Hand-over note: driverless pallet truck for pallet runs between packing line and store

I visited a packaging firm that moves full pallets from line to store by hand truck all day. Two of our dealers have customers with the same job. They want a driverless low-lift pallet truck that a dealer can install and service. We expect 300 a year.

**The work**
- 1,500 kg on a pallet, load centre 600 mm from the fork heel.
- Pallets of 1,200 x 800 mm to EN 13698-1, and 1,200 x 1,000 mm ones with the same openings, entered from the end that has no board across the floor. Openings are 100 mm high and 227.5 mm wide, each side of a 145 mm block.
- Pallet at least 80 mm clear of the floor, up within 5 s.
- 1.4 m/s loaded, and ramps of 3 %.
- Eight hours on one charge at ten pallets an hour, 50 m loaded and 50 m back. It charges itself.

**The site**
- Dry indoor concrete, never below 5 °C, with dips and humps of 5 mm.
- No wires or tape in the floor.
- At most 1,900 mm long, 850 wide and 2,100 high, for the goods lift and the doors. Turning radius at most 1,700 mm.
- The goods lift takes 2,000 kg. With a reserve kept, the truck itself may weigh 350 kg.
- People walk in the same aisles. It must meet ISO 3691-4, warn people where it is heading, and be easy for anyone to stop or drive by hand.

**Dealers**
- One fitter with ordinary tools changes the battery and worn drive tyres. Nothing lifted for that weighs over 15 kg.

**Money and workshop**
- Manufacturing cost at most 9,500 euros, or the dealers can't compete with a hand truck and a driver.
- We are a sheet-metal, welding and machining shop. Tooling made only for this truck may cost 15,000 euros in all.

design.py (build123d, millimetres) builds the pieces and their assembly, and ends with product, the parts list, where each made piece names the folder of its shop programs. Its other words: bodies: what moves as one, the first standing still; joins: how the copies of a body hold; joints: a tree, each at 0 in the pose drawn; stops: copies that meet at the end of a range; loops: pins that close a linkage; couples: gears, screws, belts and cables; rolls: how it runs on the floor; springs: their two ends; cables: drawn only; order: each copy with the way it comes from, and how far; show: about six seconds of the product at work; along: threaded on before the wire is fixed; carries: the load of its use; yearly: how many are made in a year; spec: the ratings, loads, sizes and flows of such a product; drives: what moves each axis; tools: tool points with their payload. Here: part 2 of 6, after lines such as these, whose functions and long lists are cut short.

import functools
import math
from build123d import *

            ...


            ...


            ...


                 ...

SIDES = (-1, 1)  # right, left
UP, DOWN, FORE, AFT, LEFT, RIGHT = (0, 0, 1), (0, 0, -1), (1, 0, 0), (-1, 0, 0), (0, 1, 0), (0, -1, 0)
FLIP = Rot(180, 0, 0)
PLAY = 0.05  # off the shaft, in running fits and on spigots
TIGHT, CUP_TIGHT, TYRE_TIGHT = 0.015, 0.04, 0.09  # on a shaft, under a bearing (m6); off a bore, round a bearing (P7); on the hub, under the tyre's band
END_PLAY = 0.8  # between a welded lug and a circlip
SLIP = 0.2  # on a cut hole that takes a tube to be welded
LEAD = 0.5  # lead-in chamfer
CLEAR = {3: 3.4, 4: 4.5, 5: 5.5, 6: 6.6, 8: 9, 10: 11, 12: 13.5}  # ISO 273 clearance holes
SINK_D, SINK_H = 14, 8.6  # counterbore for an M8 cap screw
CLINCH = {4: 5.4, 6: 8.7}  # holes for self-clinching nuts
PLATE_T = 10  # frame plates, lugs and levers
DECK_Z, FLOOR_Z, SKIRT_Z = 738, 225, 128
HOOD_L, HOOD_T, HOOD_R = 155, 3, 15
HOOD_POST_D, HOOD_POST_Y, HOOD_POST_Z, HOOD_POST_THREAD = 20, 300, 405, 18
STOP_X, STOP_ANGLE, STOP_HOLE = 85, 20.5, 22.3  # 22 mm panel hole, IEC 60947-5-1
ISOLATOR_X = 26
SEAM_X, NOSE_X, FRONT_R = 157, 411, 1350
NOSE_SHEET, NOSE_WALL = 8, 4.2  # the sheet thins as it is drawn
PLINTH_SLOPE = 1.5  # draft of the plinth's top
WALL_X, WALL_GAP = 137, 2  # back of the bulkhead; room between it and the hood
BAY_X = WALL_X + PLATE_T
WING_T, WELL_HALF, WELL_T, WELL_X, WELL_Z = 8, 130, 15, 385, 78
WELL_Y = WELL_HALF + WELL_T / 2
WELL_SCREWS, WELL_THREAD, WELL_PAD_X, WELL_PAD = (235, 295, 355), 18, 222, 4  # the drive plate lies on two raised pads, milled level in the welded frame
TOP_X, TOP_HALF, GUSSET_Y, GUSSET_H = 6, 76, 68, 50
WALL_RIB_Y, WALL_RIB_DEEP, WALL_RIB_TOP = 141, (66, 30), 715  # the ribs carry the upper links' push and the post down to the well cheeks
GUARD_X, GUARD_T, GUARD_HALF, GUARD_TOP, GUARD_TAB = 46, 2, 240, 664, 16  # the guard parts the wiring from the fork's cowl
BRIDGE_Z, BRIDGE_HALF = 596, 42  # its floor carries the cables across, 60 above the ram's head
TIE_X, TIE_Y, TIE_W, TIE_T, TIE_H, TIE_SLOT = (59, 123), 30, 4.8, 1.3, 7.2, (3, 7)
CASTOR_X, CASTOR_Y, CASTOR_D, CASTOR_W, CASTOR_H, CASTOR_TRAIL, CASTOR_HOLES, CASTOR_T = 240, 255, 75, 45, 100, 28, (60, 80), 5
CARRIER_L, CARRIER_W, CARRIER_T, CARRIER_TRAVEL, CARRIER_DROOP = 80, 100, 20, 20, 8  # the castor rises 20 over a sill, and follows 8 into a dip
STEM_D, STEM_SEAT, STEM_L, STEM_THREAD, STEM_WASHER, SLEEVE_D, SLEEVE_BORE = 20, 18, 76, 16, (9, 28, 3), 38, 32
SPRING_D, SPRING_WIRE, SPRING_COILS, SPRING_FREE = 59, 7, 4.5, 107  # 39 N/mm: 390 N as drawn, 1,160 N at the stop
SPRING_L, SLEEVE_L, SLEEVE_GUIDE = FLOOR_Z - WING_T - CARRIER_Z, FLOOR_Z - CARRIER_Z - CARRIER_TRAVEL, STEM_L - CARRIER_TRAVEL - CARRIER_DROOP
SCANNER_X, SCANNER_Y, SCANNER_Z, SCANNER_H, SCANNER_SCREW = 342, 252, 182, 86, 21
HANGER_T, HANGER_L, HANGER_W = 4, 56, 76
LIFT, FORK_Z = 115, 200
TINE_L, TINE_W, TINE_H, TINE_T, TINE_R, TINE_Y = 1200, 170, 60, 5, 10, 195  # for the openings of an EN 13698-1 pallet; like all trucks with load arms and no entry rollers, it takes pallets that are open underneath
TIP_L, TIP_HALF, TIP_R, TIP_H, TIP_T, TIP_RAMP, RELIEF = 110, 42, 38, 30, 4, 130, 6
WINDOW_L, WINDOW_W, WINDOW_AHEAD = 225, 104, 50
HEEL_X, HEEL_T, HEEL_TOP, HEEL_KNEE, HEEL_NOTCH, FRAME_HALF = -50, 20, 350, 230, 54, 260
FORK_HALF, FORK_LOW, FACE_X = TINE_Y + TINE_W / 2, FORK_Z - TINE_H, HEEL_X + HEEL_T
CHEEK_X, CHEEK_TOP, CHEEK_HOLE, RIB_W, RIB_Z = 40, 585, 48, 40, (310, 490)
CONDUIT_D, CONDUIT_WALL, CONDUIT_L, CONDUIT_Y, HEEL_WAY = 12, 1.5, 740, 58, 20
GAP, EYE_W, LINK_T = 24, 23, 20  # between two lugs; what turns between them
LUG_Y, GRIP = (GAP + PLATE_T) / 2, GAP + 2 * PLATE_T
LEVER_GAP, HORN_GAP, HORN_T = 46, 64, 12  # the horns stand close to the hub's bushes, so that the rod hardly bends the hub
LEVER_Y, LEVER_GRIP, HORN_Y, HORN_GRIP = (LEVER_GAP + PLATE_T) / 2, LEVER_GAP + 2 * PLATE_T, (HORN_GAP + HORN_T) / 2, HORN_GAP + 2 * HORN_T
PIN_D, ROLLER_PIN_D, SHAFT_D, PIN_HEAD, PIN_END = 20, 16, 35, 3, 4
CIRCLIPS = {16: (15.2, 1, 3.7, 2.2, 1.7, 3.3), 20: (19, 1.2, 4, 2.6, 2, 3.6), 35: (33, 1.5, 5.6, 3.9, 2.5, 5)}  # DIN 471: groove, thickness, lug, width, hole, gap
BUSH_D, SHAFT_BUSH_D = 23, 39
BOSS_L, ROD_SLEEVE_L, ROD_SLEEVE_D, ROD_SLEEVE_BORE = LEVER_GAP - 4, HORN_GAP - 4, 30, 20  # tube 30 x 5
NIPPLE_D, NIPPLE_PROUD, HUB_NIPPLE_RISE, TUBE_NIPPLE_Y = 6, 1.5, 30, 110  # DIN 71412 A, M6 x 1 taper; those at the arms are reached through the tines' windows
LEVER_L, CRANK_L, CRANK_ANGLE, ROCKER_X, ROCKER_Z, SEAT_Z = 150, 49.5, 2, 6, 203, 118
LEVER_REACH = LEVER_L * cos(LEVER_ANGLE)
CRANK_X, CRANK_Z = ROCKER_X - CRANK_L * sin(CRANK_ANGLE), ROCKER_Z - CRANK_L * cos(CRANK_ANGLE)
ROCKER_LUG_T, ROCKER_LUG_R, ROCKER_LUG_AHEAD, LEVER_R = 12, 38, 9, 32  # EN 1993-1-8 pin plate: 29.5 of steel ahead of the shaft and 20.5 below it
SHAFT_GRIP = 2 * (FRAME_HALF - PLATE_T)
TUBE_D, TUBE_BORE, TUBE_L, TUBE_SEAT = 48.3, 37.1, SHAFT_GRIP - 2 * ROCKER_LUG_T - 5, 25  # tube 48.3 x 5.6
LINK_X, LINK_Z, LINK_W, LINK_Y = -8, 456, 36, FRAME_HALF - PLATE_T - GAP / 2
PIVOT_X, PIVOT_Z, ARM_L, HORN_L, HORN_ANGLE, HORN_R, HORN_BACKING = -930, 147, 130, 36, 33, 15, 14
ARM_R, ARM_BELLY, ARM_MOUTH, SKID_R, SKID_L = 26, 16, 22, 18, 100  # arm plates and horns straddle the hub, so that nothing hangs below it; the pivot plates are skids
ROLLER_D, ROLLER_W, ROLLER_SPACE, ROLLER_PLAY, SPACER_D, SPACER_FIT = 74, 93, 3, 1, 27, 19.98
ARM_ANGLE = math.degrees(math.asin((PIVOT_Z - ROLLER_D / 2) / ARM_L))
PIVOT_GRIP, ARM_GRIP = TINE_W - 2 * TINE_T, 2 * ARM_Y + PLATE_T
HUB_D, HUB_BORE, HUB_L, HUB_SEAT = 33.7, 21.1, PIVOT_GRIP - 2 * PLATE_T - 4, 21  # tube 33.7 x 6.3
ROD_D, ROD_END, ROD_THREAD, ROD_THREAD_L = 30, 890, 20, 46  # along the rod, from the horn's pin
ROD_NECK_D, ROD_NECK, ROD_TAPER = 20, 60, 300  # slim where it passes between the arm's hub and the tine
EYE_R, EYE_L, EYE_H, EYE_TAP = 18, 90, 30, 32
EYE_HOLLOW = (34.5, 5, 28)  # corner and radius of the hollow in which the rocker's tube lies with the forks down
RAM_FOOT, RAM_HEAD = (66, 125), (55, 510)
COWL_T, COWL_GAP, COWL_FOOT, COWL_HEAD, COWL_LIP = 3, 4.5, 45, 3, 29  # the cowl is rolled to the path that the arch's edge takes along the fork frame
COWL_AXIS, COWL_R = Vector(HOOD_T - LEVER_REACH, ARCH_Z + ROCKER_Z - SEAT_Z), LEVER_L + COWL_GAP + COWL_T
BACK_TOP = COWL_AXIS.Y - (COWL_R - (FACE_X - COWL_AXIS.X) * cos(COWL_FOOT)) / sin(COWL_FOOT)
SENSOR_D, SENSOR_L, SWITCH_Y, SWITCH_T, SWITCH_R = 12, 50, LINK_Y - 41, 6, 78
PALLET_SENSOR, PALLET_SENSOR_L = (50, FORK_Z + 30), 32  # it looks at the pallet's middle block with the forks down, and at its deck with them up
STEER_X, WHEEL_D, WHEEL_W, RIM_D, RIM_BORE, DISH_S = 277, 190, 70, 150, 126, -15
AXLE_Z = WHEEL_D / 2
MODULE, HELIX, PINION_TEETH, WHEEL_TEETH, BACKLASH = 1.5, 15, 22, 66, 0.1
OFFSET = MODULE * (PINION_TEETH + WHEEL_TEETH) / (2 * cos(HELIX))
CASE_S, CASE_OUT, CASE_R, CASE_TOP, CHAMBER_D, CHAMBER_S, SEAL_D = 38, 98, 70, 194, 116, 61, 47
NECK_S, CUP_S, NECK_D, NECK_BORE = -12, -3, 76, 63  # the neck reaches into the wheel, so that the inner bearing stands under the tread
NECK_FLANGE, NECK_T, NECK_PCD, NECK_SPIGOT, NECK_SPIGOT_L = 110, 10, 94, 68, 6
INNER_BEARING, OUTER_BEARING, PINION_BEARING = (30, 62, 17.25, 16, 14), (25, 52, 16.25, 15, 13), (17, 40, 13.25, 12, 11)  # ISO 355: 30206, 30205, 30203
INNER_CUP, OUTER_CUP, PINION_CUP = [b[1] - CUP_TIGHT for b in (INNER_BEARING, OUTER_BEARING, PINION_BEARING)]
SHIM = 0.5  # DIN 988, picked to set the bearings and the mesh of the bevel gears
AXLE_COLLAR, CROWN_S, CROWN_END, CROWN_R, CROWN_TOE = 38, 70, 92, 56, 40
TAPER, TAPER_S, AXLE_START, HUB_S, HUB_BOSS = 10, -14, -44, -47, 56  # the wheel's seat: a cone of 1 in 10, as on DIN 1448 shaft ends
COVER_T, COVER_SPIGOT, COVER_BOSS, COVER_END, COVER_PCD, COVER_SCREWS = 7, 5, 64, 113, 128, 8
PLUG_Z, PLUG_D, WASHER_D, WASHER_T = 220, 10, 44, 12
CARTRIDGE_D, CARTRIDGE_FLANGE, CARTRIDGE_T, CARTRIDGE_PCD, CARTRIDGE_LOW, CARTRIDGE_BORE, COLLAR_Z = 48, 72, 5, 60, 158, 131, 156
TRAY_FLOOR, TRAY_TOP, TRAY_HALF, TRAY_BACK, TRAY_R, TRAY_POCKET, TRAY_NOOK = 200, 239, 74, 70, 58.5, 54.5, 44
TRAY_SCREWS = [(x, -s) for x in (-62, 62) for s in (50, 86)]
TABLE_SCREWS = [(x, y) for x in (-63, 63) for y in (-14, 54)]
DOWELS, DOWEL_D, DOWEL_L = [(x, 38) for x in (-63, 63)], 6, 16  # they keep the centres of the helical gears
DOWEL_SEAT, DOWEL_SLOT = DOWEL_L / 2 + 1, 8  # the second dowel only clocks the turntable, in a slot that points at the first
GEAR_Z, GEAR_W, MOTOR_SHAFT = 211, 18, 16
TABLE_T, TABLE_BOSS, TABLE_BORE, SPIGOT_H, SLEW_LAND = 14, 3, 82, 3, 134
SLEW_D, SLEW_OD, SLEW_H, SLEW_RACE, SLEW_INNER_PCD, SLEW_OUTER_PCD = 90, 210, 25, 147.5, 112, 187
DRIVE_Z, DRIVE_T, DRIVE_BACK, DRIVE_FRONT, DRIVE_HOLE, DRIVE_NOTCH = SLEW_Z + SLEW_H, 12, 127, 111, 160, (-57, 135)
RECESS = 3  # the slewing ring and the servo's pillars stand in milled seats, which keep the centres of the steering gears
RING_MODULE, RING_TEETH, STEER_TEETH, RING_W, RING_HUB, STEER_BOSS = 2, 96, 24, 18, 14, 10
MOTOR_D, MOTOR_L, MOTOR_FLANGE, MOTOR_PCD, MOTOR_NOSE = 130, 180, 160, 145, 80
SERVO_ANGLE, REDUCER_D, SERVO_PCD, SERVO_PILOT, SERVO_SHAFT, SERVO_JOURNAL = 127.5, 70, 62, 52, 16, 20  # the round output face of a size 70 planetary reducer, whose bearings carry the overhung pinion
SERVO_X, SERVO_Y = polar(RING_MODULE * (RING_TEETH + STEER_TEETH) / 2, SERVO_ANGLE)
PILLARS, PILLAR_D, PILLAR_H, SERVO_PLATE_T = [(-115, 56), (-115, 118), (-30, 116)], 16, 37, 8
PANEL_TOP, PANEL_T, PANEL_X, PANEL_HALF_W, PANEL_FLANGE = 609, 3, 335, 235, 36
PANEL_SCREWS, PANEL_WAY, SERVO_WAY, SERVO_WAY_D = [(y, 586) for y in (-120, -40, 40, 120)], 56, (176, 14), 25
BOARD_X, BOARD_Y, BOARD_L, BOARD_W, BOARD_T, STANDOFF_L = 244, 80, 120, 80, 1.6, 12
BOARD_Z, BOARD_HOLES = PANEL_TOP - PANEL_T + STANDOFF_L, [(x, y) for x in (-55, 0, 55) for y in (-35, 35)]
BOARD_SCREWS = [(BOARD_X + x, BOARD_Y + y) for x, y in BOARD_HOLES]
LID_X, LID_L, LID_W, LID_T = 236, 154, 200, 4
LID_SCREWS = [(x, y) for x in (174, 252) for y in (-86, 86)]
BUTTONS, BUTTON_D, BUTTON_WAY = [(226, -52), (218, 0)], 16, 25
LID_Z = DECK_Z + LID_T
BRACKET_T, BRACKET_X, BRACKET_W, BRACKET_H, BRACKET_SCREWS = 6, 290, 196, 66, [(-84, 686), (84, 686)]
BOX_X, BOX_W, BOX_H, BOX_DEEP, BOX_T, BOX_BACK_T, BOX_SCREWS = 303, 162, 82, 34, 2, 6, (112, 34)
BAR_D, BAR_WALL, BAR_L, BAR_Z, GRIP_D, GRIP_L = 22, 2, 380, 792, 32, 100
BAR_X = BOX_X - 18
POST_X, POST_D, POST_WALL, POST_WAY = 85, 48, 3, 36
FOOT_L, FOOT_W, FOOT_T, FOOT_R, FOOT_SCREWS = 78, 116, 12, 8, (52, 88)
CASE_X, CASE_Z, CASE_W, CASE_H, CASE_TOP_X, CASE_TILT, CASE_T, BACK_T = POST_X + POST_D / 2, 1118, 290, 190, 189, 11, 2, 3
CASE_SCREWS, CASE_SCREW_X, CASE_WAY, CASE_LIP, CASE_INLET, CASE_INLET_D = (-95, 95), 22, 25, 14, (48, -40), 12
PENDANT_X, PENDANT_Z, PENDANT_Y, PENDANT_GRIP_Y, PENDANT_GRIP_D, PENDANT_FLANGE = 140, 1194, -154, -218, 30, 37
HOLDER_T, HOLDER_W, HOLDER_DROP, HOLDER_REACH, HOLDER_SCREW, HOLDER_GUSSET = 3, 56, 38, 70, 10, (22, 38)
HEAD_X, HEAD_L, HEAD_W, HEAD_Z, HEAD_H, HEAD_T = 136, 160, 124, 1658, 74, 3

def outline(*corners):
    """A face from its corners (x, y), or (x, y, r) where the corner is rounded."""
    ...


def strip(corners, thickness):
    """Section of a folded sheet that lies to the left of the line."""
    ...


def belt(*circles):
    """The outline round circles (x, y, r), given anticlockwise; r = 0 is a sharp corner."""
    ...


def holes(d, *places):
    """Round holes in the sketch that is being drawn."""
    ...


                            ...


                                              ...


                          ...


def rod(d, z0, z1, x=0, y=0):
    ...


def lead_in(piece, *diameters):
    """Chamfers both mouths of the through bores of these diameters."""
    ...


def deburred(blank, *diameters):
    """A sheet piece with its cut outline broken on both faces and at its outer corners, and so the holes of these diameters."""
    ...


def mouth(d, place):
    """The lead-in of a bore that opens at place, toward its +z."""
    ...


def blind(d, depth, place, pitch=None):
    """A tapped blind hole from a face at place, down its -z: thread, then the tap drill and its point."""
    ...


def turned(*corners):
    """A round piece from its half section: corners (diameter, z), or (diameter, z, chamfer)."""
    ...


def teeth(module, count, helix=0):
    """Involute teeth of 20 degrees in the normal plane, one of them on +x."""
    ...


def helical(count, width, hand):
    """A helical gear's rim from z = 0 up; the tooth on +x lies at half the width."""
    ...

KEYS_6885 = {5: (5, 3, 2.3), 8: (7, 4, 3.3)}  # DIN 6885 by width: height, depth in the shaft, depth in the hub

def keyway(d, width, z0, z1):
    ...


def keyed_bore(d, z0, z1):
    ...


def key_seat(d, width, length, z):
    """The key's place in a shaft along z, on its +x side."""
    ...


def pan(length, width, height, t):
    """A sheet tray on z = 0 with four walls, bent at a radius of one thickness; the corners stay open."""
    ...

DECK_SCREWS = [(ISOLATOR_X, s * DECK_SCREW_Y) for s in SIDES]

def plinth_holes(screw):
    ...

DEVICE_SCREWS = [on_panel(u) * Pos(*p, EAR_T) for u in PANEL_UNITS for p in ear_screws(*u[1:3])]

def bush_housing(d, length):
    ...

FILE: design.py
def make_cable_guard():
    with BuildPart() as guard:
        t, low, floor = GUARD_T, BRIDGE_Z + GUARD_T, BRIDGE_Z - GUARD_T
        with BuildSketch(Plane.XY.offset(low)):  # a tab at each end reaches the bulkhead
            add(strip([(WALL_X, GUARD_HALF), (GUARD_X, GUARD_HALF, 2 * t), (GUARD_X, -GUARD_HALF, 2 * t), (WALL_X, -GUARD_HALF)], t))
        extrude(amount=GUARD_TAB)
        with BuildSketch(Plane.YZ.offset(GUARD_X)):
            half = GUARD_HALF - 5 * t
            add(outline((half, low), (half, GUARD_TOP, 10), (-half, GUARD_TOP, 10), (-half, low)))
        extrude(amount=t)
        with BuildSketch(Plane.XZ):  # bridge over the ram
            add(strip([(GUARD_X, low + t), (GUARD_X, floor, 2 * t), (WALL_X, floor)], t))
        extrude(amount=BRIDGE_HALF, both=True)
        with BuildSketch(Plane.XY.offset(floor)):
            with Locations(*[(x, s * TIE_Y) for x in TIE_X for s in SIDES]):
                RectangleRounded(*TIE_SLOT, 1)
        extrude(amount=t, mode=Mode.SUBTRACT)
    return guard.part


def make_top_plate():
    with BuildPart() as plate:
        with BuildSketch():
            add(outline((WALL_X - POST_X, -TOP_HALF), (WALL_X - POST_X, TOP_HALF), (TOP_X - POST_X, TOP_HALF, 10), (TOP_X - POST_X, -TOP_HALF, 10)))
            holes(POST_WAY, (0, 0))
            holes(8, *grid(*FOOT_SCREWS))
            holes(STOP_HOLE, (ISOLATOR_X - POST_X, 0))
            holes(6, *[(x - POST_X, y) for x, y in DECK_SCREWS])
        extrude(amount=-PLATE_T)
    return plate.part


def make_top_gusset():
    with BuildPart() as gusset:
        with BuildSketch(Plane.XZ):
            add(outline((0, 0), (-76, 0), (-76, -8), (-10, -GUSSET_H), (0, -GUSSET_H)))
        extrude(amount=WING_T / 2, both=True)
    return gusset.part


def make_hood_post():
    with BuildPart() as post:
        add(turned((0, 0), (HOOD_POST_D, 0, 1), (HOOD_POST_D, WALL_X - HOOD_T, 1), (0, WALL_X - HOOD_T)))
        add(blind(8, HOOD_POST_THREAD, Pos(0, 0, WALL_X - HOOD_T)), mode=Mode.SUBTRACT)
    return post.part


def make_castor_sleeve():
    return turned((BUSH_D, 0, LEAD), (SLEEVE_D, 0, 1), (SLEEVE_D, SLEEVE_L, 1), (SLEEVE_BORE, SLEEVE_L, LEAD), (SLEEVE_BORE, SLEEVE_GUIDE), (BUSH_D, SLEEVE_GUIDE, LEAD))


STEM_FIT, STEM_TIGHT = STEM_D - PLAY, STEM_SEAT + 2 * TIGHT


def make_castor_stem():
    """One to a castor, on its swivel's axis; it is pressed into the carrier up to its shoulder."""
    with BuildPart() as stem:
        add(turned((0, 1 - CARRIER_T), (STEM_TIGHT, 1 - CARRIER_T, 1), (STEM_TIGHT, 0), (STEM_FIT, 0), (STEM_FIT, STEM_L, 1), (0, STEM_L)))
        add(blind(8, STEM_THREAD, Pos(0, 0, STEM_L)), mode=Mode.SUBTRACT)
    return stem.part


def make_castor_carrier():
    with BuildPart() as carrier:
        with BuildSketch():
            RectangleRounded(CARRIER_L, CARRIER_W, 8)
            holes(8, *grid(*CASTOR_HOLES))
            holes(STEM_SEAT, (0, 0))
        extrude(amount=CARRIER_T)
        lead_in(carrier, STEM_SEAT)
    return carrier.part


def make_castor_spring():
    return turned((SPRING_D - 2 * SPRING_WIRE, 0), (SPRING_D, 0), (SPRING_D, SPRING_L), (SPRING_D - 2 * SPRING_WIRE, SPRING_L))


def make_scanner_hanger():
    with BuildPart() as hanger:
        with BuildSketch(Plane.YZ):
            top, half = FLOOR_Z - WING_T - SCANNER_Z, HANGER_W / 2
            add(strip([(-half, top), (-half, 0, 2 * HANGER_T), (half, 0, 2 * HANGER_T), (half, top)], HANGER_T))
        extrude(amount=HANGER_L / 2, both=True)
        add([rod(4, 0, HANGER_T, -SCANNER_SCREW, s * SCANNER_SCREW) for s in SIDES], mode=Mode.SUBTRACT)
    return hanger.part


def make_electrical_panel():
    with BuildPart() as panel:
        with BuildSketch(Plane.XZ):
            add(strip([(PANEL_X, 0), (BAY_X, 0, 2 * PANEL_T), (BAY_X, -PANEL_FLANGE)], PANEL_T))
        extrude(amount=WALL_RIB_Y - WING_T, both=True)
        with BuildSketch():
            rear = BAY_X + WALL_RIB_DEEP[1] + 3  # the wings begin in front of the bulkhead's ribs
            add(outline(*[(x, s * PANEL_HALF_W, 12) for x, s in ((rear, -1), (PANEL_X, -1), (PANEL_X, 1), (rear, 1))]))
        extrude(amount=-PANEL_T)
        add(rod(PANEL_WAY, -PANEL_T, 0, STEER_X), mode=Mode.SUBTRACT)
        add(rod(SERVO_WAY_D, -PANEL_T, 0, *SERVO_WAY), mode=Mode.SUBTRACT)
        add([rod(CLINCH[4], -PANEL_T, 0, p.position.X, p.position.Y) for p in DEVICE_SCREWS], mode=Mode.SUBTRACT)
        add([rod(4.2, -PANEL_T, 0, *p) for p in BOARD_SCREWS], mode=Mode.SUBTRACT)
        add([rod(CLEAR[6], 0, PANEL_T).moved(facing(BAY_X, y, z - PANEL_TOP, (1, 0, 0))) for y, z in PANEL_SCREWS], mode=Mode.SUBTRACT)
    return panel.part


def make_io_board():
    with BuildPart() as board:
        with BuildSketch():
            Rectangle(BOARD_L, BOARD_W)
            holes(3.2, *BOARD_HOLES)
        extrude(amount=BOARD_T)
    return board.part


# ---------------------------------------------------------------- fork frame and linkage
TIP_LINE = [(TIP_L - TINE_L, TINE_W / 2), (TIP_L - TINE_L - 30, TINE_W / 2, 60), (-TINE_L, TIP_HALF, TIP_R), (-TINE_L, -TIP_HALF, TIP_R), (TIP_L - TINE_L - 30, -TINE_W / 2, 60), (TIP_L - TINE_L, -TINE_W / 2)]


def make_tine():
    with BuildPart() as tine:
        half, end, bend = TINE_W / 2, TIP_L - TINE_L, TINE_R + TINE_T
        with BuildSketch(Plane.YZ):
            add(strip([(half, -TINE_H), (half, 0, bend), (-half, 0, bend), (-half, -TINE_H)], TINE_T))
        extrude(amount=end)
        with BuildSketch():  # rounded nose, behind a bend relief
            neck = [(end - RELIEF, half), (end - RELIEF, half - bend - 2), (end, half - bend - 2)]
            add(outline(*TIP_LINE[1:-1], *[(x, -y) for x, y in neck], *neck[::-1]))
        extrude(amount=-TINE_T)
        with BuildSketch():  # window over roller and arm
            with Locations((PIVOT_X - HEEL_X + WINDOW_AHEAD - WINDOW_L / 2, 0)):
                RectangleRounded(WINDOW_L, WINDOW_W, 15)
        extrude(amount=-TINE_T, mode=Mode.SUBTRACT)
        with BuildSketch(Plane.XZ):  # the flanges rise toward the tip, and clear the pivot pin's ends
            add(outline((end, -TINE_H), (end + TIP_RAMP, -TINE_H), (end, -TINE_T - TIP_H - 3)))
            with Locations((PIVOT_X - HEEL_X, PIVOT_Z - FORK_Z - 10)):
                SlotCenterToCenter(20, 34, rotation=90)
        extrude(amount=TINE_W, both=True, mode=Mode.SUBTRACT)
    return tine.part


def make_tip_band():
    with BuildPart() as band:
        with BuildSketch():
            add(strip(TIP_LINE, TIP_T))
        extrude(amount=TIP_H / 2, both=True)
        add(rod(SENSOR_D, 0, TIP_T).moved(facing(-TINE_L, 0, 0, (1, 0, 0))), mode=Mode.SUBTRACT)
    return band.part


def make_pivot_plate():
    with BuildPart() as plate:
        with BuildSketch(Plane.XZ):
            top = FORK_Z - TINE_R - TINE_T - PIVOT_Z
            add(belt((0, 0, SKID_R), (SKID_L / 2, FORK_LOW - PIVOT_Z, 0), (SKID_L / 2, top, 0), (-SKID_L / 2, top, 0), (-SKID_L / 2, FORK_LOW - PIVOT_Z, 0)))
            holes(PIN_D, (0, 0))
        extrude(amount=PLATE_T / 2, both=True)
        lead_in(plate, PIN_D)
    return plate.part


def make_conduit():
    return turned((CONDUIT_D - 2 * CONDUIT_WALL, 0), (CONDUIT_D, 0), (CONDUIT_D, CONDUIT_L), (CONDUIT_D - 2 * CONDUIT_WALL, CONDUIT_L))


CONDUIT_Z = FORK_Z - TINE_T - CONDUIT_D / 2


def heel_plate_blank():
    """Thick enough to bring the tines' inner flanges to bear."""
    with BuildPart() as heel:
        with BuildSketch(Plane.YZ):
            inner, outer, roof = TINE_Y - HEEL_NOTCH / 2, TINE_Y + HEEL_NOTCH / 2, FORK_Z - TINE_T
            half = [(inner, FORK_LOW), (inner, roof, 8), (outer, roof, 8), (outer, FORK_LOW), (FORK_HALF, FORK_LOW), (FORK_HALF, FORK_Z), (FRAME_HALF, HEEL_KNEE), (FRAME_HALF, HEEL_TOP)]
            add(outline(*half, *[(-c[0], *c[1:]) for c in half[::-1]]))
            holes(SENSOR_D, PALLET_SENSOR)
            holes(HEEL_WAY, *[(s * (TINE_Y - CONDUIT_Y - 2), CONDUIT_Z - 4) for s in SIDES])
        extrude(amount=HEEL_T)
    return heel.part


def make_heel_plate():
    return deburred(heel_plate_blank(), HEEL_WAY)


def fork_back_blank():
    with BuildPart() as back:
        with BuildSketch(Plane.YZ):
            with Locations((0, HEEL_TOP)):
                Rectangle(2 * FRAME_HALF, BACK_TOP - HEEL_TOP, align=(Align.CENTER, Align.MIN))
        extrude(amount=-PLATE_T)
    return back.part


def make_fork_back():
    return deburred(fork_back_blank())


def cowl_line():
    """The cowl's front face, from the top of the fork's back upward."""
    half = (COWL_FOOT + COWL_HEAD) / 2
    knee = COWL_AXIS + Vector(*polar(COWL_R / cos(half), half - COWL_FOOT))
    top = knee + Vector(*polar(COWL_R * tan(half) + COWL_LIP, 90 + COWL_HEAD))
    return [(FACE_X, BACK_TOP), (knee.X, knee.Y, COWL_R), (top.X, top.Y)]


def behind_cowl():
    return outline(*cowl_line(), (HEEL_X, DECK_Z), (HEEL_X, BACK_TOP))


def fork_cowl_blank():
    """Closes the fork frame from above, and slides under the edge of the hood's arch at a gap that no finger enters."""
    with BuildPart() as cowl:
        with BuildSketch(Plane.XZ):
            add(strip(cowl_line(), COWL_T))
        extrude(amount=FRAME_HALF, both=True)
    return cowl.part


def make_fork_cowl():
    return deburred(fork_cowl_blank())


def fork_cheek_blank():
    with BuildPart() as cheek:
        with BuildSketch(Plane.XZ):
            add(outline((FACE_X, FORK_LOW), (CHEEK_X, FORK_LOW, 12), (CHEEK_X, CHEEK_TOP, 4), (FACE_X, CHEEK_TOP)))
            add(behind_cowl(), mode=Mode.SUBTRACT)
            holes(CHEEK_HOLE, (ROCKER_X, ROCKER_Z))  # the shaft's end and its circlip lie sunk here
            holes(PIN_D, (LINK_X, LINK_Z))
        extrude(amount=PLATE_T / 2, both=True)
        lead_in(cheek, PIN_D)
    return cheek.part


def make_fork_cheek():
    return deburred(fork_cheek_blank(), CHEEK_HOLE)


def make_fork_lug():
    with BuildPart() as lug:
        with BuildSketch(Plane.XZ):
            add(belt((0, 0, 21), (FACE_X - LINK_X, 22, 0), (FACE_X - LINK_X, -28, 0)))
            holes(PIN_D, (0, 0))
        extrude(amount=PLATE_T / 2, both=True)
        lead_in(lug, PIN_D)
    return lug.part


def make_ram_lug():
    with BuildPart() as lug:
        with BuildSketch(Plane.XZ):
            back, low = FACE_X - RAM_HEAD[0], RIB_Z[0] - 15 - RAM_HEAD[1]
            add(outline((back, low - 65), (back + 8, low - 65), (back + RIB_W, low), (back + RIB_W + 10, -24, 10), (24, -24, 23), (24, 22, 21), (back, 34)))
            add(behind_cowl().moved(Pos(-RAM_HEAD[0], -RAM_HEAD[1])), mode=Mode.SUBTRACT)
            holes(PIN_D, (0, 0))
        extrude(amount=PLATE_T / 2, both=True)
        lead_in(lug, PIN_D)
    return lug.part


def rocker_lug_blank(spare=0):
    with BuildPart() as lug:
        with BuildSketch(Plane.XZ):
            back, top = FACE_X - ROCKER_X, RIB_Z[0] - PLATE_T / 2 - ROCKER_Z
            add(belt((ROCKER_LUG_AHEAD, 0, ROCKER_LUG_R), (back + RIB_W, top, 0), (back, top, 0), (back, FORK_LOW - ROCKER_Z, 0)))
            holes(SHAFT_D - spare, (0, 0))
        extrude(amount=ROCKER_LUG_T / 2, both=True)
    return lug.part


def make_rocker_lug():
    """Takes the push rod's thrust straight into the tine; it is welded to the heel plate and flat on to the cheek."""
    with BuildPart() as lug:
        add(rocker_lug_blank())
        lead_in(lug, SHAFT_D)
    return lug.part


RIB_L = FRAME_HALF - PLATE_T - GRIP / 2
TUBE_NIPPLES = [facing(0, TUBE_D / 2, s * TUBE_NIPPLE_Y, LEFT) for s in SIDES]
HUB_NIPPLE, SLEEVE_NIPPLE, EYE_NIPPLE = [facing(-r, 0, 0, AFT) for r in (HUB_D / 2, ROD_SLEEVE_D / 2, EYE_R)]
HORN_TURN = 90 + HORN_ANGLE - ARM_ANGLE


def grease_way(place, r):
    """A tapped hole from the outside, at the radius r, into the room between two bushes."""
    return rod(NIPPLE_D, -r, 0).moved(place)


def make_fork_rib():
    with BuildPart() as rib:
        with BuildSketch():
            Rectangle(RIB_W, RIB_L)
        extrude(amount=PLATE_T / 2, both=True)
    return rib.part


def make_rocker_tube():
    half, seat = TUBE_L / 2, TUBE_L / 2 - TUBE_SEAT
    with BuildPart() as tube:
        add(turned((SHAFT_BUSH_D, -half, LEAD), (TUBE_D, -half, LEAD), (TUBE_D, half, LEAD), (SHAFT_BUSH_D, half, LEAD), (SHAFT_BUSH_D, seat), (TUBE_BORE, seat), (TUBE_BORE, -seat), (SHAFT_BUSH_D, -seat)))
        add([grease_way(place, TUBE_D / 2) for place in TUBE_NIPPLES], mode=Mode.SUBTRACT)
    return tube.part


def make_rocker_lever():
    with BuildPart() as lever:
        with BuildSketch(Plane.XZ):
            crank, seat = (CRANK_X - ROCKER_X, CRANK_Z - ROCKER_Z), (LEVER_REACH, SEAT_Z - ROCKER_Z)
            add(belt((0, 0, LEVER_R), (*crank, 21), (*seat, 21)))
            holes(TUBE_D + SLIP, (0, 0))
            holes(PIN_D, crank, seat)
        extrude(amount=PLATE_T / 2, both=True)
        lead_in(lever, PIN_D)
    return lever.part


def make_upper_link():
    with BuildPart() as link:
        with BuildSketch(Plane.XZ):
            add(belt((0, 0, LINK_W / 2), (LEVER_L, 0, LINK_W / 2)))
            holes(BUSH_D, (0, 0), (LEVER_L, 0))
        extrude(amount=LINK_T / 2, both=True)
        lead_in(link, BUSH_D)
    return link.part


def make_arm_hub():
    half, seat = HUB_L / 2, HUB_L / 2 - HUB_SEAT
    drilled = BUSH_D - 0.5
    point = seat - (drilled - HUB_BORE) / 2 / tan(59)
    with BuildPart() as hub:
        add(turned((BUSH_D, -half, LEAD), (HUB_D, -half, LEAD), (HUB_D, half, LEAD), (BUSH_D, half, LEAD), (BUSH_D, seat), (drilled, seat),
                   (HUB_BORE, point), (HUB_BORE, -point), (drilled, -seat), (BUSH_D, -seat)))
        add(grease_way(HUB_NIPPLE, HUB_D / 2), mode=Mode.SUBTRACT)
    return hub.part


def straddling(*ends):
    """A lever on the arm's hub, with the roller on its -x side: flat and open underneath."""
    with BuildSketch() as lever:
        add(belt((0, 0, ARM_R), *ends))
        with Locations((0, -ARM_BELLY)):
            Rectangle(3 * ARM_L, ARM_R, align=(Align.CENTER, Align.MAX), mode=Mode.SUBTRACT)
        Rectangle(ARM_MOUTH, ARM_R, align=(Align.CENTER, Align.MAX), mode=Mode.SUBTRACT)
        holes(HUB_D + SLIP, (0, 0))
    return lever.face()


def make_arm_plate():
    with BuildPart() as plate:
        with BuildSketch(Plane.XZ):
            add(straddling((-ARM_L, 0, ARM_BELLY)))
            holes(ROLLER_PIN_D, (-ARM_L, 0))
            holes(PIN_D + 6, polar(HORN_L, HORN_TURN))  # the head of the rod's pin passes here
        extrude(amount=PLATE_T / 2, both=True)
        lead_in(plate, ROLLER_PIN_D)
    return plate.part


def make_arm_horn():
    with BuildPart() as horn:
        with BuildSketch(Plane.XZ):
            add(straddling(*[(*polar(HORN_L, HORN_TURN + a), HORN_R) for a in (0, HORN_BACKING)]))
            holes(PIN_D, polar(HORN_L, HORN_TURN))
        extrude(amount=HORN_T / 2, both=True)
        lead_in(horn, PIN_D)
    return horn.part


def push_rod_blank():
    start, shoulder, undercut = ROD_SLEEVE_D / 2 - 4, ROD_END - ROD_THREAD_L, ROD_THREAD - 2.3  # DIN 76 undercut
    return turned((0, start), (ROD_NECK_D, start), (ROD_NECK_D, ROD_NECK), (ROD_D, ROD_TAPER), (ROD_D, shoulder, 1), (undercut, shoulder), (undercut, shoulder + 4),
                  (ROD_THREAD, shoulder + 4), (ROD_THREAD, ROD_END, 1.2), (0, ROD_END))


def make_push_rod():
    with BuildPart() as strut:
        add(push_rod_blank())
        Cylinder(ROD_SLEEVE_D / 2, ROD_D, rotation=(90, 0, 0), mode=Mode.SUBTRACT)  # the sleeve bears in this saddle
    return strut.part


def make_rod_sleeve():
    with BuildPart() as sleeve:
        add(bush_housing(ROD_SLEEVE_D, ROD_SLEEVE_L))
        add(grease_way(SLEEVE_NIPPLE, ROD_SLEEVE_D / 2), mode=Mode.SUBTRACT)
    return sleeve.part


def eye_outline():
    half = [(EYE_L, EYE_H / 2), (EYE_L - EYE_TAP - 2, EYE_H / 2, 10), EYE_HOLLOW, (6, EYE_R, EYE_R), (-EYE_R, EYE_R, EYE_R)]
    return outline(*half, *[(c[0], -c[1], *c[2:]) for c in half[::-1]])


def make_rod_eye():
    """Screwed along the rod, it sets the height of the tine's tip."""
    with BuildPart() as eye:
        with BuildSketch():
            add(eye_outline())
            holes(BUSH_D, (0, 0))
        extrude(amount=BOSS_L / 2, both=True)
        add([blind(ROD_THREAD, EYE_TAP, facing(EYE_L, 0, 0, FORE), 1.5), grease_way(EYE_NIPPLE, EYE_R)], mode=Mode.SUBTRACT)
        lead_in(eye, BUSH_D)
    return eye.part


def groove_of(d, z, way):
    """Corners of a DIN 471 groove that begins at z."""
    groove, width = CIRCLIPS[d][0], CIRCLIPS[d][1] + 0.1
    return [(d - PLAY, z), (groove, z), (groove, z + way * width), (d - PLAY, z + way * width)]


def headed_pin(d, grip):
    end = -grip - PIN_END - 1
    return turned((0, PIN_HEAD), (d + 5, PIN_HEAD, LEAD), (d + 5, 0), (d - PLAY, 0), *groove_of(d, -grip - END_PLAY, -1), (d - PLAY, end, 1), (0, end))


def make_link_pin(): return headed_pin(PIN_D, GRIP)
def make_lever_pin(): return headed_pin(PIN_D, LEVER_GRIP)
def make_rod_pin(): return headed_pin(PIN_D, HORN_GRIP)
def make_pivot_pin(): return headed_pin(PIN_D, PIVOT_GRIP)
def make_roller_axle(): return headed_pin(ROLLER_PIN_D, ARM_GRIP)


def make_rocker_shaft():
    half = [*groove_of(SHAFT_D, SHAFT_GRIP / 2 + END_PLAY, 1), (SHAFT_D - PLAY, FRAME_HALF - 1, 1), (0, FRAME_HALF - 1)]
    return turned(*[(c[0], -c[1], *c[2:]) for c in half[::-1]], *half)


def make_roller_spacer():
    """Two of them carry a roller's bearings and meet in its middle, so that the roller goes between the arm plates as one."""
    half = ROLLER_W / 2
    return turned((ROLLER_PIN_D, -half), (SPACER_FIT, -half, LEAD), (SPACER_FIT, 0), (SPACER_D, 0), (SPACER_D, ROLLER_SPACE, LEAD), (ROLLER_PIN_D, ROLLER_SPACE, LEAD))


# ---------------------------------------------------------------- steered drive
def case_outline():
    top = CASE_TOP - AXLE_Z
    return outline((CASE_R, top), (-CASE_R, top), (-CASE_R, -CASE_R, CASE_R), (CASE_R, -CASE_R, CASE_R))


CASE_THREADS, NECK_THREAD, NECK_HOLES = {5: 11, 8: 16}, 14, circle_of(NECK_PCD, 4, 45)
CARTRIDGE_SCREWS = circle_of(CARTRIDGE_PCD, 4, 45, 0, -OFFSET)
COVER_HOLES = circle_of(COVER_PCD, COVER_SCREWS, 180 / COVER_SCREWS)


def make_gear_case():
    """z runs along the axle, y up."""
    with BuildPart() as case:
        with BuildSketch(Plane.XY.offset(CASE_S)):
            add(case_outline())
        extrude(amount=CASE_OUT - CASE_S)
        add([rod(NECK_SPIGOT, CASE_S, CHAMBER_S), rod(CHAMBER_D, CHAMBER_S, CASE_OUT)], mode=Mode.SUBTRACT)
        add([mouth(CHAMBER_D, Pos(0, 0, CASE_OUT)), mouth(NECK_SPIGOT, Pos(0, 0, CASE_S) * FLIP)], mode=Mode.SUBTRACT)
        add([blind(5, CASE_THREADS[5], Pos(*p, CASE_OUT)) for p in COVER_HOLES] + [blind(8, NECK_THREAD, Pos(*p, CASE_S) * FLIP) for p in NECK_HOLES], mode=Mode.SUBTRACT)
        top = Pos(0, CASE_TOP - AXLE_Z, 0) * Rot(-90, 0, 0)
        add([rod(CARTRIDGE_D, CARTRIDGE_BORE - CASE_TOP, 0, 0, -OFFSET).moved(top), mouth(CARTRIDGE_D, top * Pos(0, -OFFSET))], mode=Mode.SUBTRACT)
        add([blind(8, CASE_THREADS[8], top * Pos(*p)) for p in TRAY_SCREWS] + [blind(5, CASE_THREADS[5], top * Pos(*p)) for p in CARTRIDGE_SCREWS], mode=Mode.SUBTRACT)
    return case.part


def make_axle_neck():
    """Seal and inner bearing sit in its nose; its spigot is centred in the gear case."""
    with BuildPart() as neck:
        flange, end, seat = CASE_S - NECK_T, CASE_S + NECK_SPIGOT_L, CUP_S + INNER_BEARING[4]
        add(turned((SEAL_D, NECK_S, LEAD), (NECK_D, NECK_S, 1), (NECK_D, flange), (NECK_FLANGE, flange, 1), (NECK_FLANGE, CASE_S), (NECK_SPIGOT - PLAY, CASE_S), (NECK_SPIGOT - PLAY, end, LEAD),
                   (NECK_BORE, end, LEAD), (NECK_BORE, seat + 2), (INNER_CUP, seat), (INNER_CUP, CUP_S - SHIM), (SEAL_D, CUP_S - SHIM)))
        add([rod(CLEAR[8], flange, CASE_S, *p) for p in NECK_HOLES], mode=Mode.SUBTRACT)
    return neck.part


def tray_outline():
    with BuildSketch() as plan:
        add(outline((TRAY_HALF, -CASE_OUT, 8), (TRAY_HALF, TRAY_BACK, 16), (-TRAY_HALF, TRAY_BACK, 16), (-TRAY_HALF, -CASE_OUT, 8)))
        with Locations((0, -OFFSET)):
            Circle(TRAY_R)
        fillet([v for v in plan.vertices() if abs(v.Y + CASE_OUT) < 0.01 and abs(v.X) < TRAY_R], 12)
    return plan.face()


def tray_pocket():
    with BuildSketch() as plan:
        Circle(TRAY_NOOK)
        with Locations((0, -OFFSET)):
            Circle(TRAY_POCKET)
        fillet([v for v in plan.vertices() if -OFFSET + 1 < v.Y < -1], 10)
    return plan.face()

def make_gear_tray():
    with BuildPart() as tray:
        height = TRAY_TOP - CASE_TOP
        with BuildSketch():
            add(tray_outline())
            holes(CARTRIDGE_D, (0, -OFFSET))
            holes(CLEAR[5], *CARTRIDGE_SCREWS)
            holes(CLEAR[8], *TABLE_SCREWS)
        extrude(amount=height)
        with BuildSketch(Plane.XY.offset(height)):
            add(tray_pocket())
        extrude(amount=TRAY_FLOOR - TRAY_TOP, mode=Mode.SUBTRACT)
        add(mouth(CARTRIDGE_D, Pos(0, -OFFSET, TRAY_FLOOR - CASE_TOP)), mode=Mode.SUBTRACT)
        with Locations(*[(*p, height) for p in TRAY_SCREWS]):
            CounterBoreHole(CLEAR[8] / 2, SINK_D / 2, SINK_H)
        seat = turned((0, 0), (DOWEL_D + 2 * LEAD, 0), (DOWEL_D, -LEAD), (DOWEL_D, -DOWEL_SEAT), (0, -DOWEL_SEAT - DOWEL_D / 2 / tan(59)))
        add([seat.moved(Pos(*p, height)) for p in DOWELS], mode=Mode.SUBTRACT)
        add(rod(PLUG_D, TRAY_POCKET - TRAY_HALF - 1, 0).moved(facing(TRAY_HALF, -OFFSET, PLUG_Z - CASE_TOP, FORE)), mode=Mode.SUBTRACT)  # filler and level plug, M10 x 1, in the flat side
    return tray.part


TABLE_HOLES, RING_HOLES = circle_of(SLEW_INNER_PCD, 6, 0), circle_of(SLEW_INNER_PCD, 6, 30)
SLEW_HOLES, MOTOR_HOLES = circle_of(SLEW_OUTER_PCD, 12), circle_of(MOTOR_PCD, 4, 45)


def make_turntable():
    with BuildPart() as table:
        with BuildSketch():
            add(tray_outline())
            holes(8, *TABLE_SCREWS)
            holes(DOWEL_D, DOWELS[0])
        extrude(amount=TABLE_T)
        add([rod(SLEW_LAND, TABLE_T, TABLE_T + TABLE_BOSS), rod(SLEW_D - PLAY, TABLE_T, TABLE_T + TABLE_BOSS + SPIGOT_H)])
        chamfer(table.edges().group_by(Axis.Z)[-1], LEAD)
        Hole(TABLE_BORE / 2)
        with Locations(*[Pos(*p) * Rot(180, 0, 0) for p in TABLE_HOLES]):
            CounterBoreHole(CLEAR[8] / 2, SINK_D / 2, SINK_H)
        add(mouth(DOWEL_D, Pos(*DOWELS[0]) * FLIP), mode=Mode.SUBTRACT)
        with BuildSketch():
            with Locations(DOWELS[1]):
                SlotOverall(DOWEL_SLOT, DOWEL_D)
        extrude(amount=DOWEL_SEAT, mode=Mode.SUBTRACT)
        chamfer(table.edges(Select.LAST).group_by(Axis.Z)[0], LEAD)
    return table.part


def taper_d(s): return INNER_BEARING[0] + (s - TAPER_S) / TAPER


COLLAR_S, AXLE_END, AXLE_THREAD, WHEEL_KEY_S = CUP_S + INNER_BEARING[2], CROWN_END + OUTER_BEARING[3], 24, (AXLE_START + TAPER_S) / 2
INNER_SEAT, OUTER_SEAT = INNER_BEARING[0] + TIGHT, OUTER_BEARING[0] + TIGHT
AXLE_KEYS = [(taper_d(WHEEL_KEY_S), 8, 22, WHEEL_KEY_S), (INNER_BEARING[0], 8, 20, (CROWN_S + CROWN_END) / 2)]  # shaft, width, length, middle


def make_axle():
    with BuildPart() as axle:
        add(turned((0, AXLE_START), (taper_d(AXLE_START), AXLE_START, 1), (INNER_SEAT, TAPER_S + TAPER * TIGHT), (INNER_SEAT, COLLAR_S), (AXLE_COLLAR, COLLAR_S), (AXLE_COLLAR, CROWN_S),
                   (INNER_SEAT, CROWN_S), (INNER_SEAT, CROWN_END, LEAD), (OUTER_SEAT, CROWN_END), (OUTER_SEAT, AXLE_END, 1), (0, AXLE_END)))
        add([key_seat(*k) for k in AXLE_KEYS], mode=Mode.SUBTRACT)
        add(blind(12, AXLE_THREAD, Pos(0, 0, AXLE_START) * FLIP), mode=Mode.SUBTRACT)
    return axle.part


COVER_CUP, COVER_RELIEF, COVER_FACE = CROWN_END + OUTER_BEARING[2] + SHIM, OUTER_BEARING[1] - 8, CASE_OUT + COVER_T


def make_axle_cover():
    cup, start, face = COVER_CUP, CASE_OUT - COVER_SPIGOT, COVER_FACE
    with BuildPart() as cover:
        spigot = CHAMBER_D - PLAY
        groove = [(spigot, start + 1.5), (CHAMBER_D - 2.3, start + 1.5), (CHAMBER_D - 2.3, start + 3.5), (spigot, start + 3.5)]  # for an O-ring of 1.5
        add(turned((0, cup + 1), (COVER_RELIEF, cup + 1), (COVER_RELIEF, cup), (OUTER_CUP, cup), (OUTER_CUP, start, LEAD), (spigot, start, LEAD), *groove,
                   (spigot, CASE_OUT), (2 * CASE_R, CASE_OUT), (2 * CASE_R, face, 1), (COVER_BOSS, face), (COVER_BOSS, COVER_END, 1), (0, COVER_END)))
        add([rod(CLEAR[5], CASE_OUT, face, *p) for p in COVER_HOLES], mode=Mode.SUBTRACT)
    return cover.part


HUB_KEYWAY = taper_d(WHEEL_KEY_S) / 2 + KEYS_6885[8][2]
PULL_D, PULL_HOLES = 10, circle_of(90, 2)  # threads that draw the hub off its cone; their screws pass outside the axle's neck


def make_wheel_hub():
    """The wheel screw draws it on to the axle's cone, which carries the torque; the key only backs it up."""
    with BuildPart() as hub:
        half = WHEEL_W / 2
        add(turned((taper_d(HUB_S), HUB_S, LEAD), (HUB_BOSS, HUB_S, 1), (HUB_BOSS, -half), (RIM_D + TYRE_TIGHT, -half, 1), (RIM_D + TYRE_TIGHT, half, 1), (RIM_BORE, half, 1), (RIM_BORE, DISH_S), (taper_d(DISH_S), DISH_S, LEAD)))
        add(keyway(taper_d(WHEEL_KEY_S), 8, HUB_S, DISH_S), mode=Mode.SUBTRACT)
        add([rod(PULL_D, -half, DISH_S, *p) for p in PULL_HOLES], mode=Mode.SUBTRACT)
    return hub.part


def make_wheel_washer():
    """With the wheel steered across, its screw is reached under the skirt, and the wheel comes off between the cheeks."""
    return turned((CLEAR[12], 0), (WASHER_D, 0), (WASHER_D, WASHER_T, 1), (CLEAR[12], WASHER_T))


CUP_LOW, CUP_HIGH, CARTRIDGE_WAIST = COLLAR_Z + PINION_BEARING[2], TRAY_FLOOR + CARTRIDGE_T - PINION_BEARING[2], 34
CARTRIDGE_HOLES = circle_of(CARTRIDGE_PCD, 4, 45)


def make_pinion_cartridge():
    with BuildPart() as sleeve:
        top, seat = TRAY_FLOOR + CARTRIDGE_T, PINION_CUP
        add(turned((seat, CARTRIDGE_LOW, LEAD), (CARTRIDGE_D - PLAY, CARTRIDGE_LOW, LEAD), (CARTRIDGE_D - PLAY, TRAY_FLOOR), (CARTRIDGE_FLANGE, TRAY_FLOOR), (CARTRIDGE_FLANGE, top, LEAD),
                   (seat, top, LEAD), (seat, CUP_HIGH), (CARTRIDGE_WAIST, CUP_HIGH), (CARTRIDGE_WAIST, CUP_LOW), (seat, CUP_LOW)))
        add([rod(CLEAR[5], TRAY_FLOOR, top, *p) for p in CARTRIDGE_HOLES], mode=Mode.SUBTRACT)
    return sleeve.part


SPACER_LOW, SPACER_HIGH, PINION_SPACER = COLLAR_Z + PINION_BEARING[3], TRAY_FLOOR + CARTRIDGE_T - PINION_BEARING[3] - SHIM, (17.5, 23)


def make_pinion_spacer():
    """With its shim it sets the two cones apart, so that the nut is done up tight without loading the rollers."""
    bore, outside = PINION_SPACER
    return turned((bore, SPACER_LOW), (outside, SPACER_LOW), (outside, SPACER_HIGH), (bore, SPACER_HIGH))


WHEEL_BOSS, WHEEL_BOSS_D, PINION_W, STEER_PINION_W = GEAR_Z - TRAY_FLOOR - CARTRIDGE_T, 26, GEAR_W + 2, RING_W + 2


def make_helical_wheel():
    with BuildPart() as wheel:
        add(helical(WHEEL_TEETH, GEAR_W, -1))
        add(rod(WHEEL_BOSS_D, -WHEEL_BOSS, 0))
        add(keyed_bore(PINION_BEARING[0], -WHEEL_BOSS, GEAR_W), mode=Mode.SUBTRACT)
    return wheel.part


def make_motor_pinion():
    with BuildPart() as pinion:
        add(helical(PINION_TEETH, PINION_W, 1))
        add(keyed_bore(MOTOR_SHAFT, 0, PINION_W), mode=Mode.SUBTRACT)
    return pinion.part


def make_ring_gear():
    with BuildPart() as gear:
        top = RING_HUB + RING_W
        with BuildSketch(Plane.XY.offset(RING_HUB)):
            add(teeth(RING_MODULE, RING_TEETH))
        extrude(amount=RING_W)
        add([rod(SLEW_LAND, 0, RING_HUB), rod(SLEW_D - PLAY, -SPIGOT_H, 0)])
        chamfer(gear.edges().group_by(Axis.Z)[0], LEAD)
        Hole(MOTOR_NOSE / 2)
        lead_in(gear, MOTOR_NOSE)
        with Locations(*[(*p, top) for p in RING_HOLES]):
            CounterBoreHole(CLEAR[8] / 2, SINK_D / 2, SINK_H)
        add([rod(8, RING_HUB, top, *p) for p in MOTOR_HOLES], mode=Mode.SUBTRACT)
    return gear.part


def make_steering_pinion():
    with BuildPart() as pinion:
        with BuildSketch():
            add(teeth(RING_MODULE, STEER_TEETH))
        extrude(amount=STEER_PINION_W)
        add(rod(WHEEL_BOSS_D, -STEER_BOSS, 0))
        add(keyed_bore(SERVO_SHAFT, -STEER_BOSS, STEER_PINION_W), mode=Mode.SUBTRACT)
    return pinion.part


DRIVE_SCREWS = [(x - STEER_X, s * WELL_Y) for s in SIDES for x in WELL_SCREWS]
SERVO_HOLES = circle_of(SERVO_PCD, 4, SERVO_ANGLE + 45, SERVO_X, SERVO_Y)


def drive_plate_blank(spare=0):
    with BuildPart() as plate:
        with BuildSketch():
            (x, y), half = DRIVE_NOTCH, WELL_HALF + WELL_T + 2
            side = [(DRIVE_FRONT, half, 16), (x, half, 4), (x, y, 2), (-DRIVE_BACK, y, 4)]
            add(outline(*side, *[(c[0], -c[1], c[2]) for c in side[::-1]]))
            holes(DRIVE_HOLE - spare, (0, 0))
            holes(24, (SERVO_X, SERVO_Y))
            holes(CLEAR[8], *DRIVE_SCREWS)
        extrude(amount=DRIVE_T)
    return plate.part


def make_drive_plate():
    with BuildPart() as plate:
        add(drive_plate_blank())
        add([rod(SLEW_OD + PLAY, 0, RECESS)] + [rod(PILLAR_D, DRIVE_T - RECESS, DRIVE_T, *p) for p in PILLARS], mode=Mode.SUBTRACT)
        add([rod(8, 0, DRIVE_T, *p) for p in SLEW_HOLES] + [rod(6, 0, DRIVE_T, *p) for p in PILLARS], mode=Mode.SUBTRACT)
    return plate.part


def servo_plate_blank(spare=0):
    with BuildPart() as plate:
        with BuildSketch():
            add(belt((*PILLARS[0], 12), (*SERVO_HOLES[1], 13), (*SERVO_HOLES[2], 13), (*PILLARS[2], 12), (*SERVO_HOLES[3], 8), (*PILLARS[1], 12)))
            holes(SERVO_PILOT - spare, (SERVO_X, SERVO_Y))
        extrude(amount=SERVO_PLATE_T)
    return plate.part


def make_servo_plate():
    with BuildPart() as plate:
        add(servo_plate_blank())
        add([rod(PILLAR_D, 0, RECESS, *p) for p in PILLARS], mode=Mode.SUBTRACT)
        add([rod(CLEAR[d], 0, SERVO_PLATE_T, *p) for d, points in ((5, SERVO_HOLES), (6, PILLARS)) for p in points], mode=Mode.SUBTRACT)
    return plate.part


def make_servo_pillar():
    return turned((CLEAR[6], 0), (PILLAR_D - PLAY, 0, LEAD), (PILLAR_D - PLAY, PILLAR_H, LEAD), (CLEAR[6], PILLAR_H))


# ---------------------------------------------------------------- cross handle
def make_handle_bracket():
    with BuildPart() as bracket:
        with BuildSketch(Plane.XZ):
            def top(x): return DECK_Z - NOSE_WALL / cos(PLINTH_SLOPE) - (x - SEAM_X) * tan(PLINTH_SLOPE)
            add(strip([(BRACKET_X, top(BRACKET_X)), (BAY_X, top(BAY_X), 14), (BAY_X, DECK_Z - BRACKET_H)], BRACKET_T))
        extrude(amount=BRACKET_W / 2, both=True)
        add(plinth_holes(6), mode=Mode.SUBTRACT)
        add([rod(CLEAR[8], 0, BRACKET_T).moved(facing(BAY_X, y, z, FORE)) for y, z in BRACKET_SCREWS], mode=Mode.SUBTRACT)
    return bracket.part


def make_handle_plate():
    with BuildPart() as plate:
        with BuildSketch():
            add(outline((-LID_L / 2, -LID_W / 2, 3), (LID_L / 2, -LID_W / 2, 16), (LID_L / 2, LID_W / 2, 16), (-LID_L / 2, LID_W / 2, 3)))
            holes(CLEAR[6], *[(x - LID_X, y) for x, y in LID_SCREWS])
            holes(BUTTON_D + 0.2, *[(x - LID_X, y) for x, y in BUTTONS])
        extrude(amount=LID_T)
    return plate.part


BOX_UP = BAR_Z - LID_Z - BOX_H / 2
BOX_HOLES = grid(*BOX_SCREWS, 0, BOX_UP)


def make_handle_box():
    with BuildPart() as box:
        add(pan(BOX_W, BOX_H, BOX_DEEP, BOX_T))
        add([rod(CLEAR[4], 0, BOX_T, *p) for p in BOX_HOLES], mode=Mode.SUBTRACT)
        with Locations((0, BOX_UP, BOX_X - BAR_X)):
            Cylinder((BAR_D + SLIP) / 2, BOX_W, rotation=(0, 90, 0), mode=Mode.SUBTRACT)
    return box.part


def make_handle_back():
    with BuildPart() as back:
        with BuildSketch():
            RectangleRounded(BOX_W, BOX_H - 1, 2)
            holes(4, *BOX_HOLES)
        extrude(amount=BOX_BACK_T)
    return back.part


def make_handle_bar():
    bore, half = BAR_D - 2 * BAR_WALL, BAR_L / 2
    return turned((bore, -half), (BAR_D, -half), (BAR_D, half), (bore, half))


# ---------------------------------------------------------------- post, screen and head
POST_Z = DECK_Z + FOOT_T
POST_L, CASE_MID = HEAD_Z - POST_Z, CASE_Z + CASE_H / 2
CASE_DEEP = CASE_TOP_X - CASE_X
BEZEL = Plane((CASE_DEEP + CASE_H / 2 * tan(CASE_TILT), 0, CASE_H / 2), x_dir=(0, 1, 0), z_dir=(cos(CASE_TILT), 0, sin(CASE_TILT))).location
PENDANT_HOLES = [(PENDANT_X + s * HOLDER_SCREW, PENDANT_Z - HOLDER_DROP + 10) for s in SIDES]


def make_post_foot():
    with BuildPart() as foot:
        with BuildSketch():
            RectangleRounded(FOOT_L, FOOT_W, FOOT_R)
            holes(POST_WAY, (0, 0))
            holes(CLEAR[8], *grid(*FOOT_SCREWS))
        extrude(amount=FOOT_T)
    return foot.part


def make_post():
    with BuildPart() as post:
        with BuildSketch():
            Circle(POST_D / 2)
            Circle(POST_D / 2 - POST_WALL, mode=Mode.SUBTRACT)
        extrude(amount=POST_L)
        add(rod(CASE_WAY, 0, POST_D).moved(facing(0, 0, CASE_MID - POST_Z, (1, 0, 0))), mode=Mode.SUBTRACT)
    return post.part


def make_screen_back():
    with BuildPart() as back:
        with BuildSketch(Plane.XZ):
            low, high = CASE_T, CASE_H - CASE_T
            add(strip([(34, high), (0, high, 2 * BACK_T), (0, low, 2 * BACK_T), (34, low)], BACK_T))
        extrude(amount=CASE_W / 2 - 2 * CASE_T - 0.5, both=True)
        add(rod(CASE_WAY, 0, BACK_T).moved(facing(0, 0, CASE_H / 2, (1, 0, 0))), mode=Mode.SUBTRACT)
        add([rod(CLINCH[4], 0, CASE_H, CASE_SCREW_X, y) for y in CASE_SCREWS], mode=Mode.SUBTRACT)
    return back.part
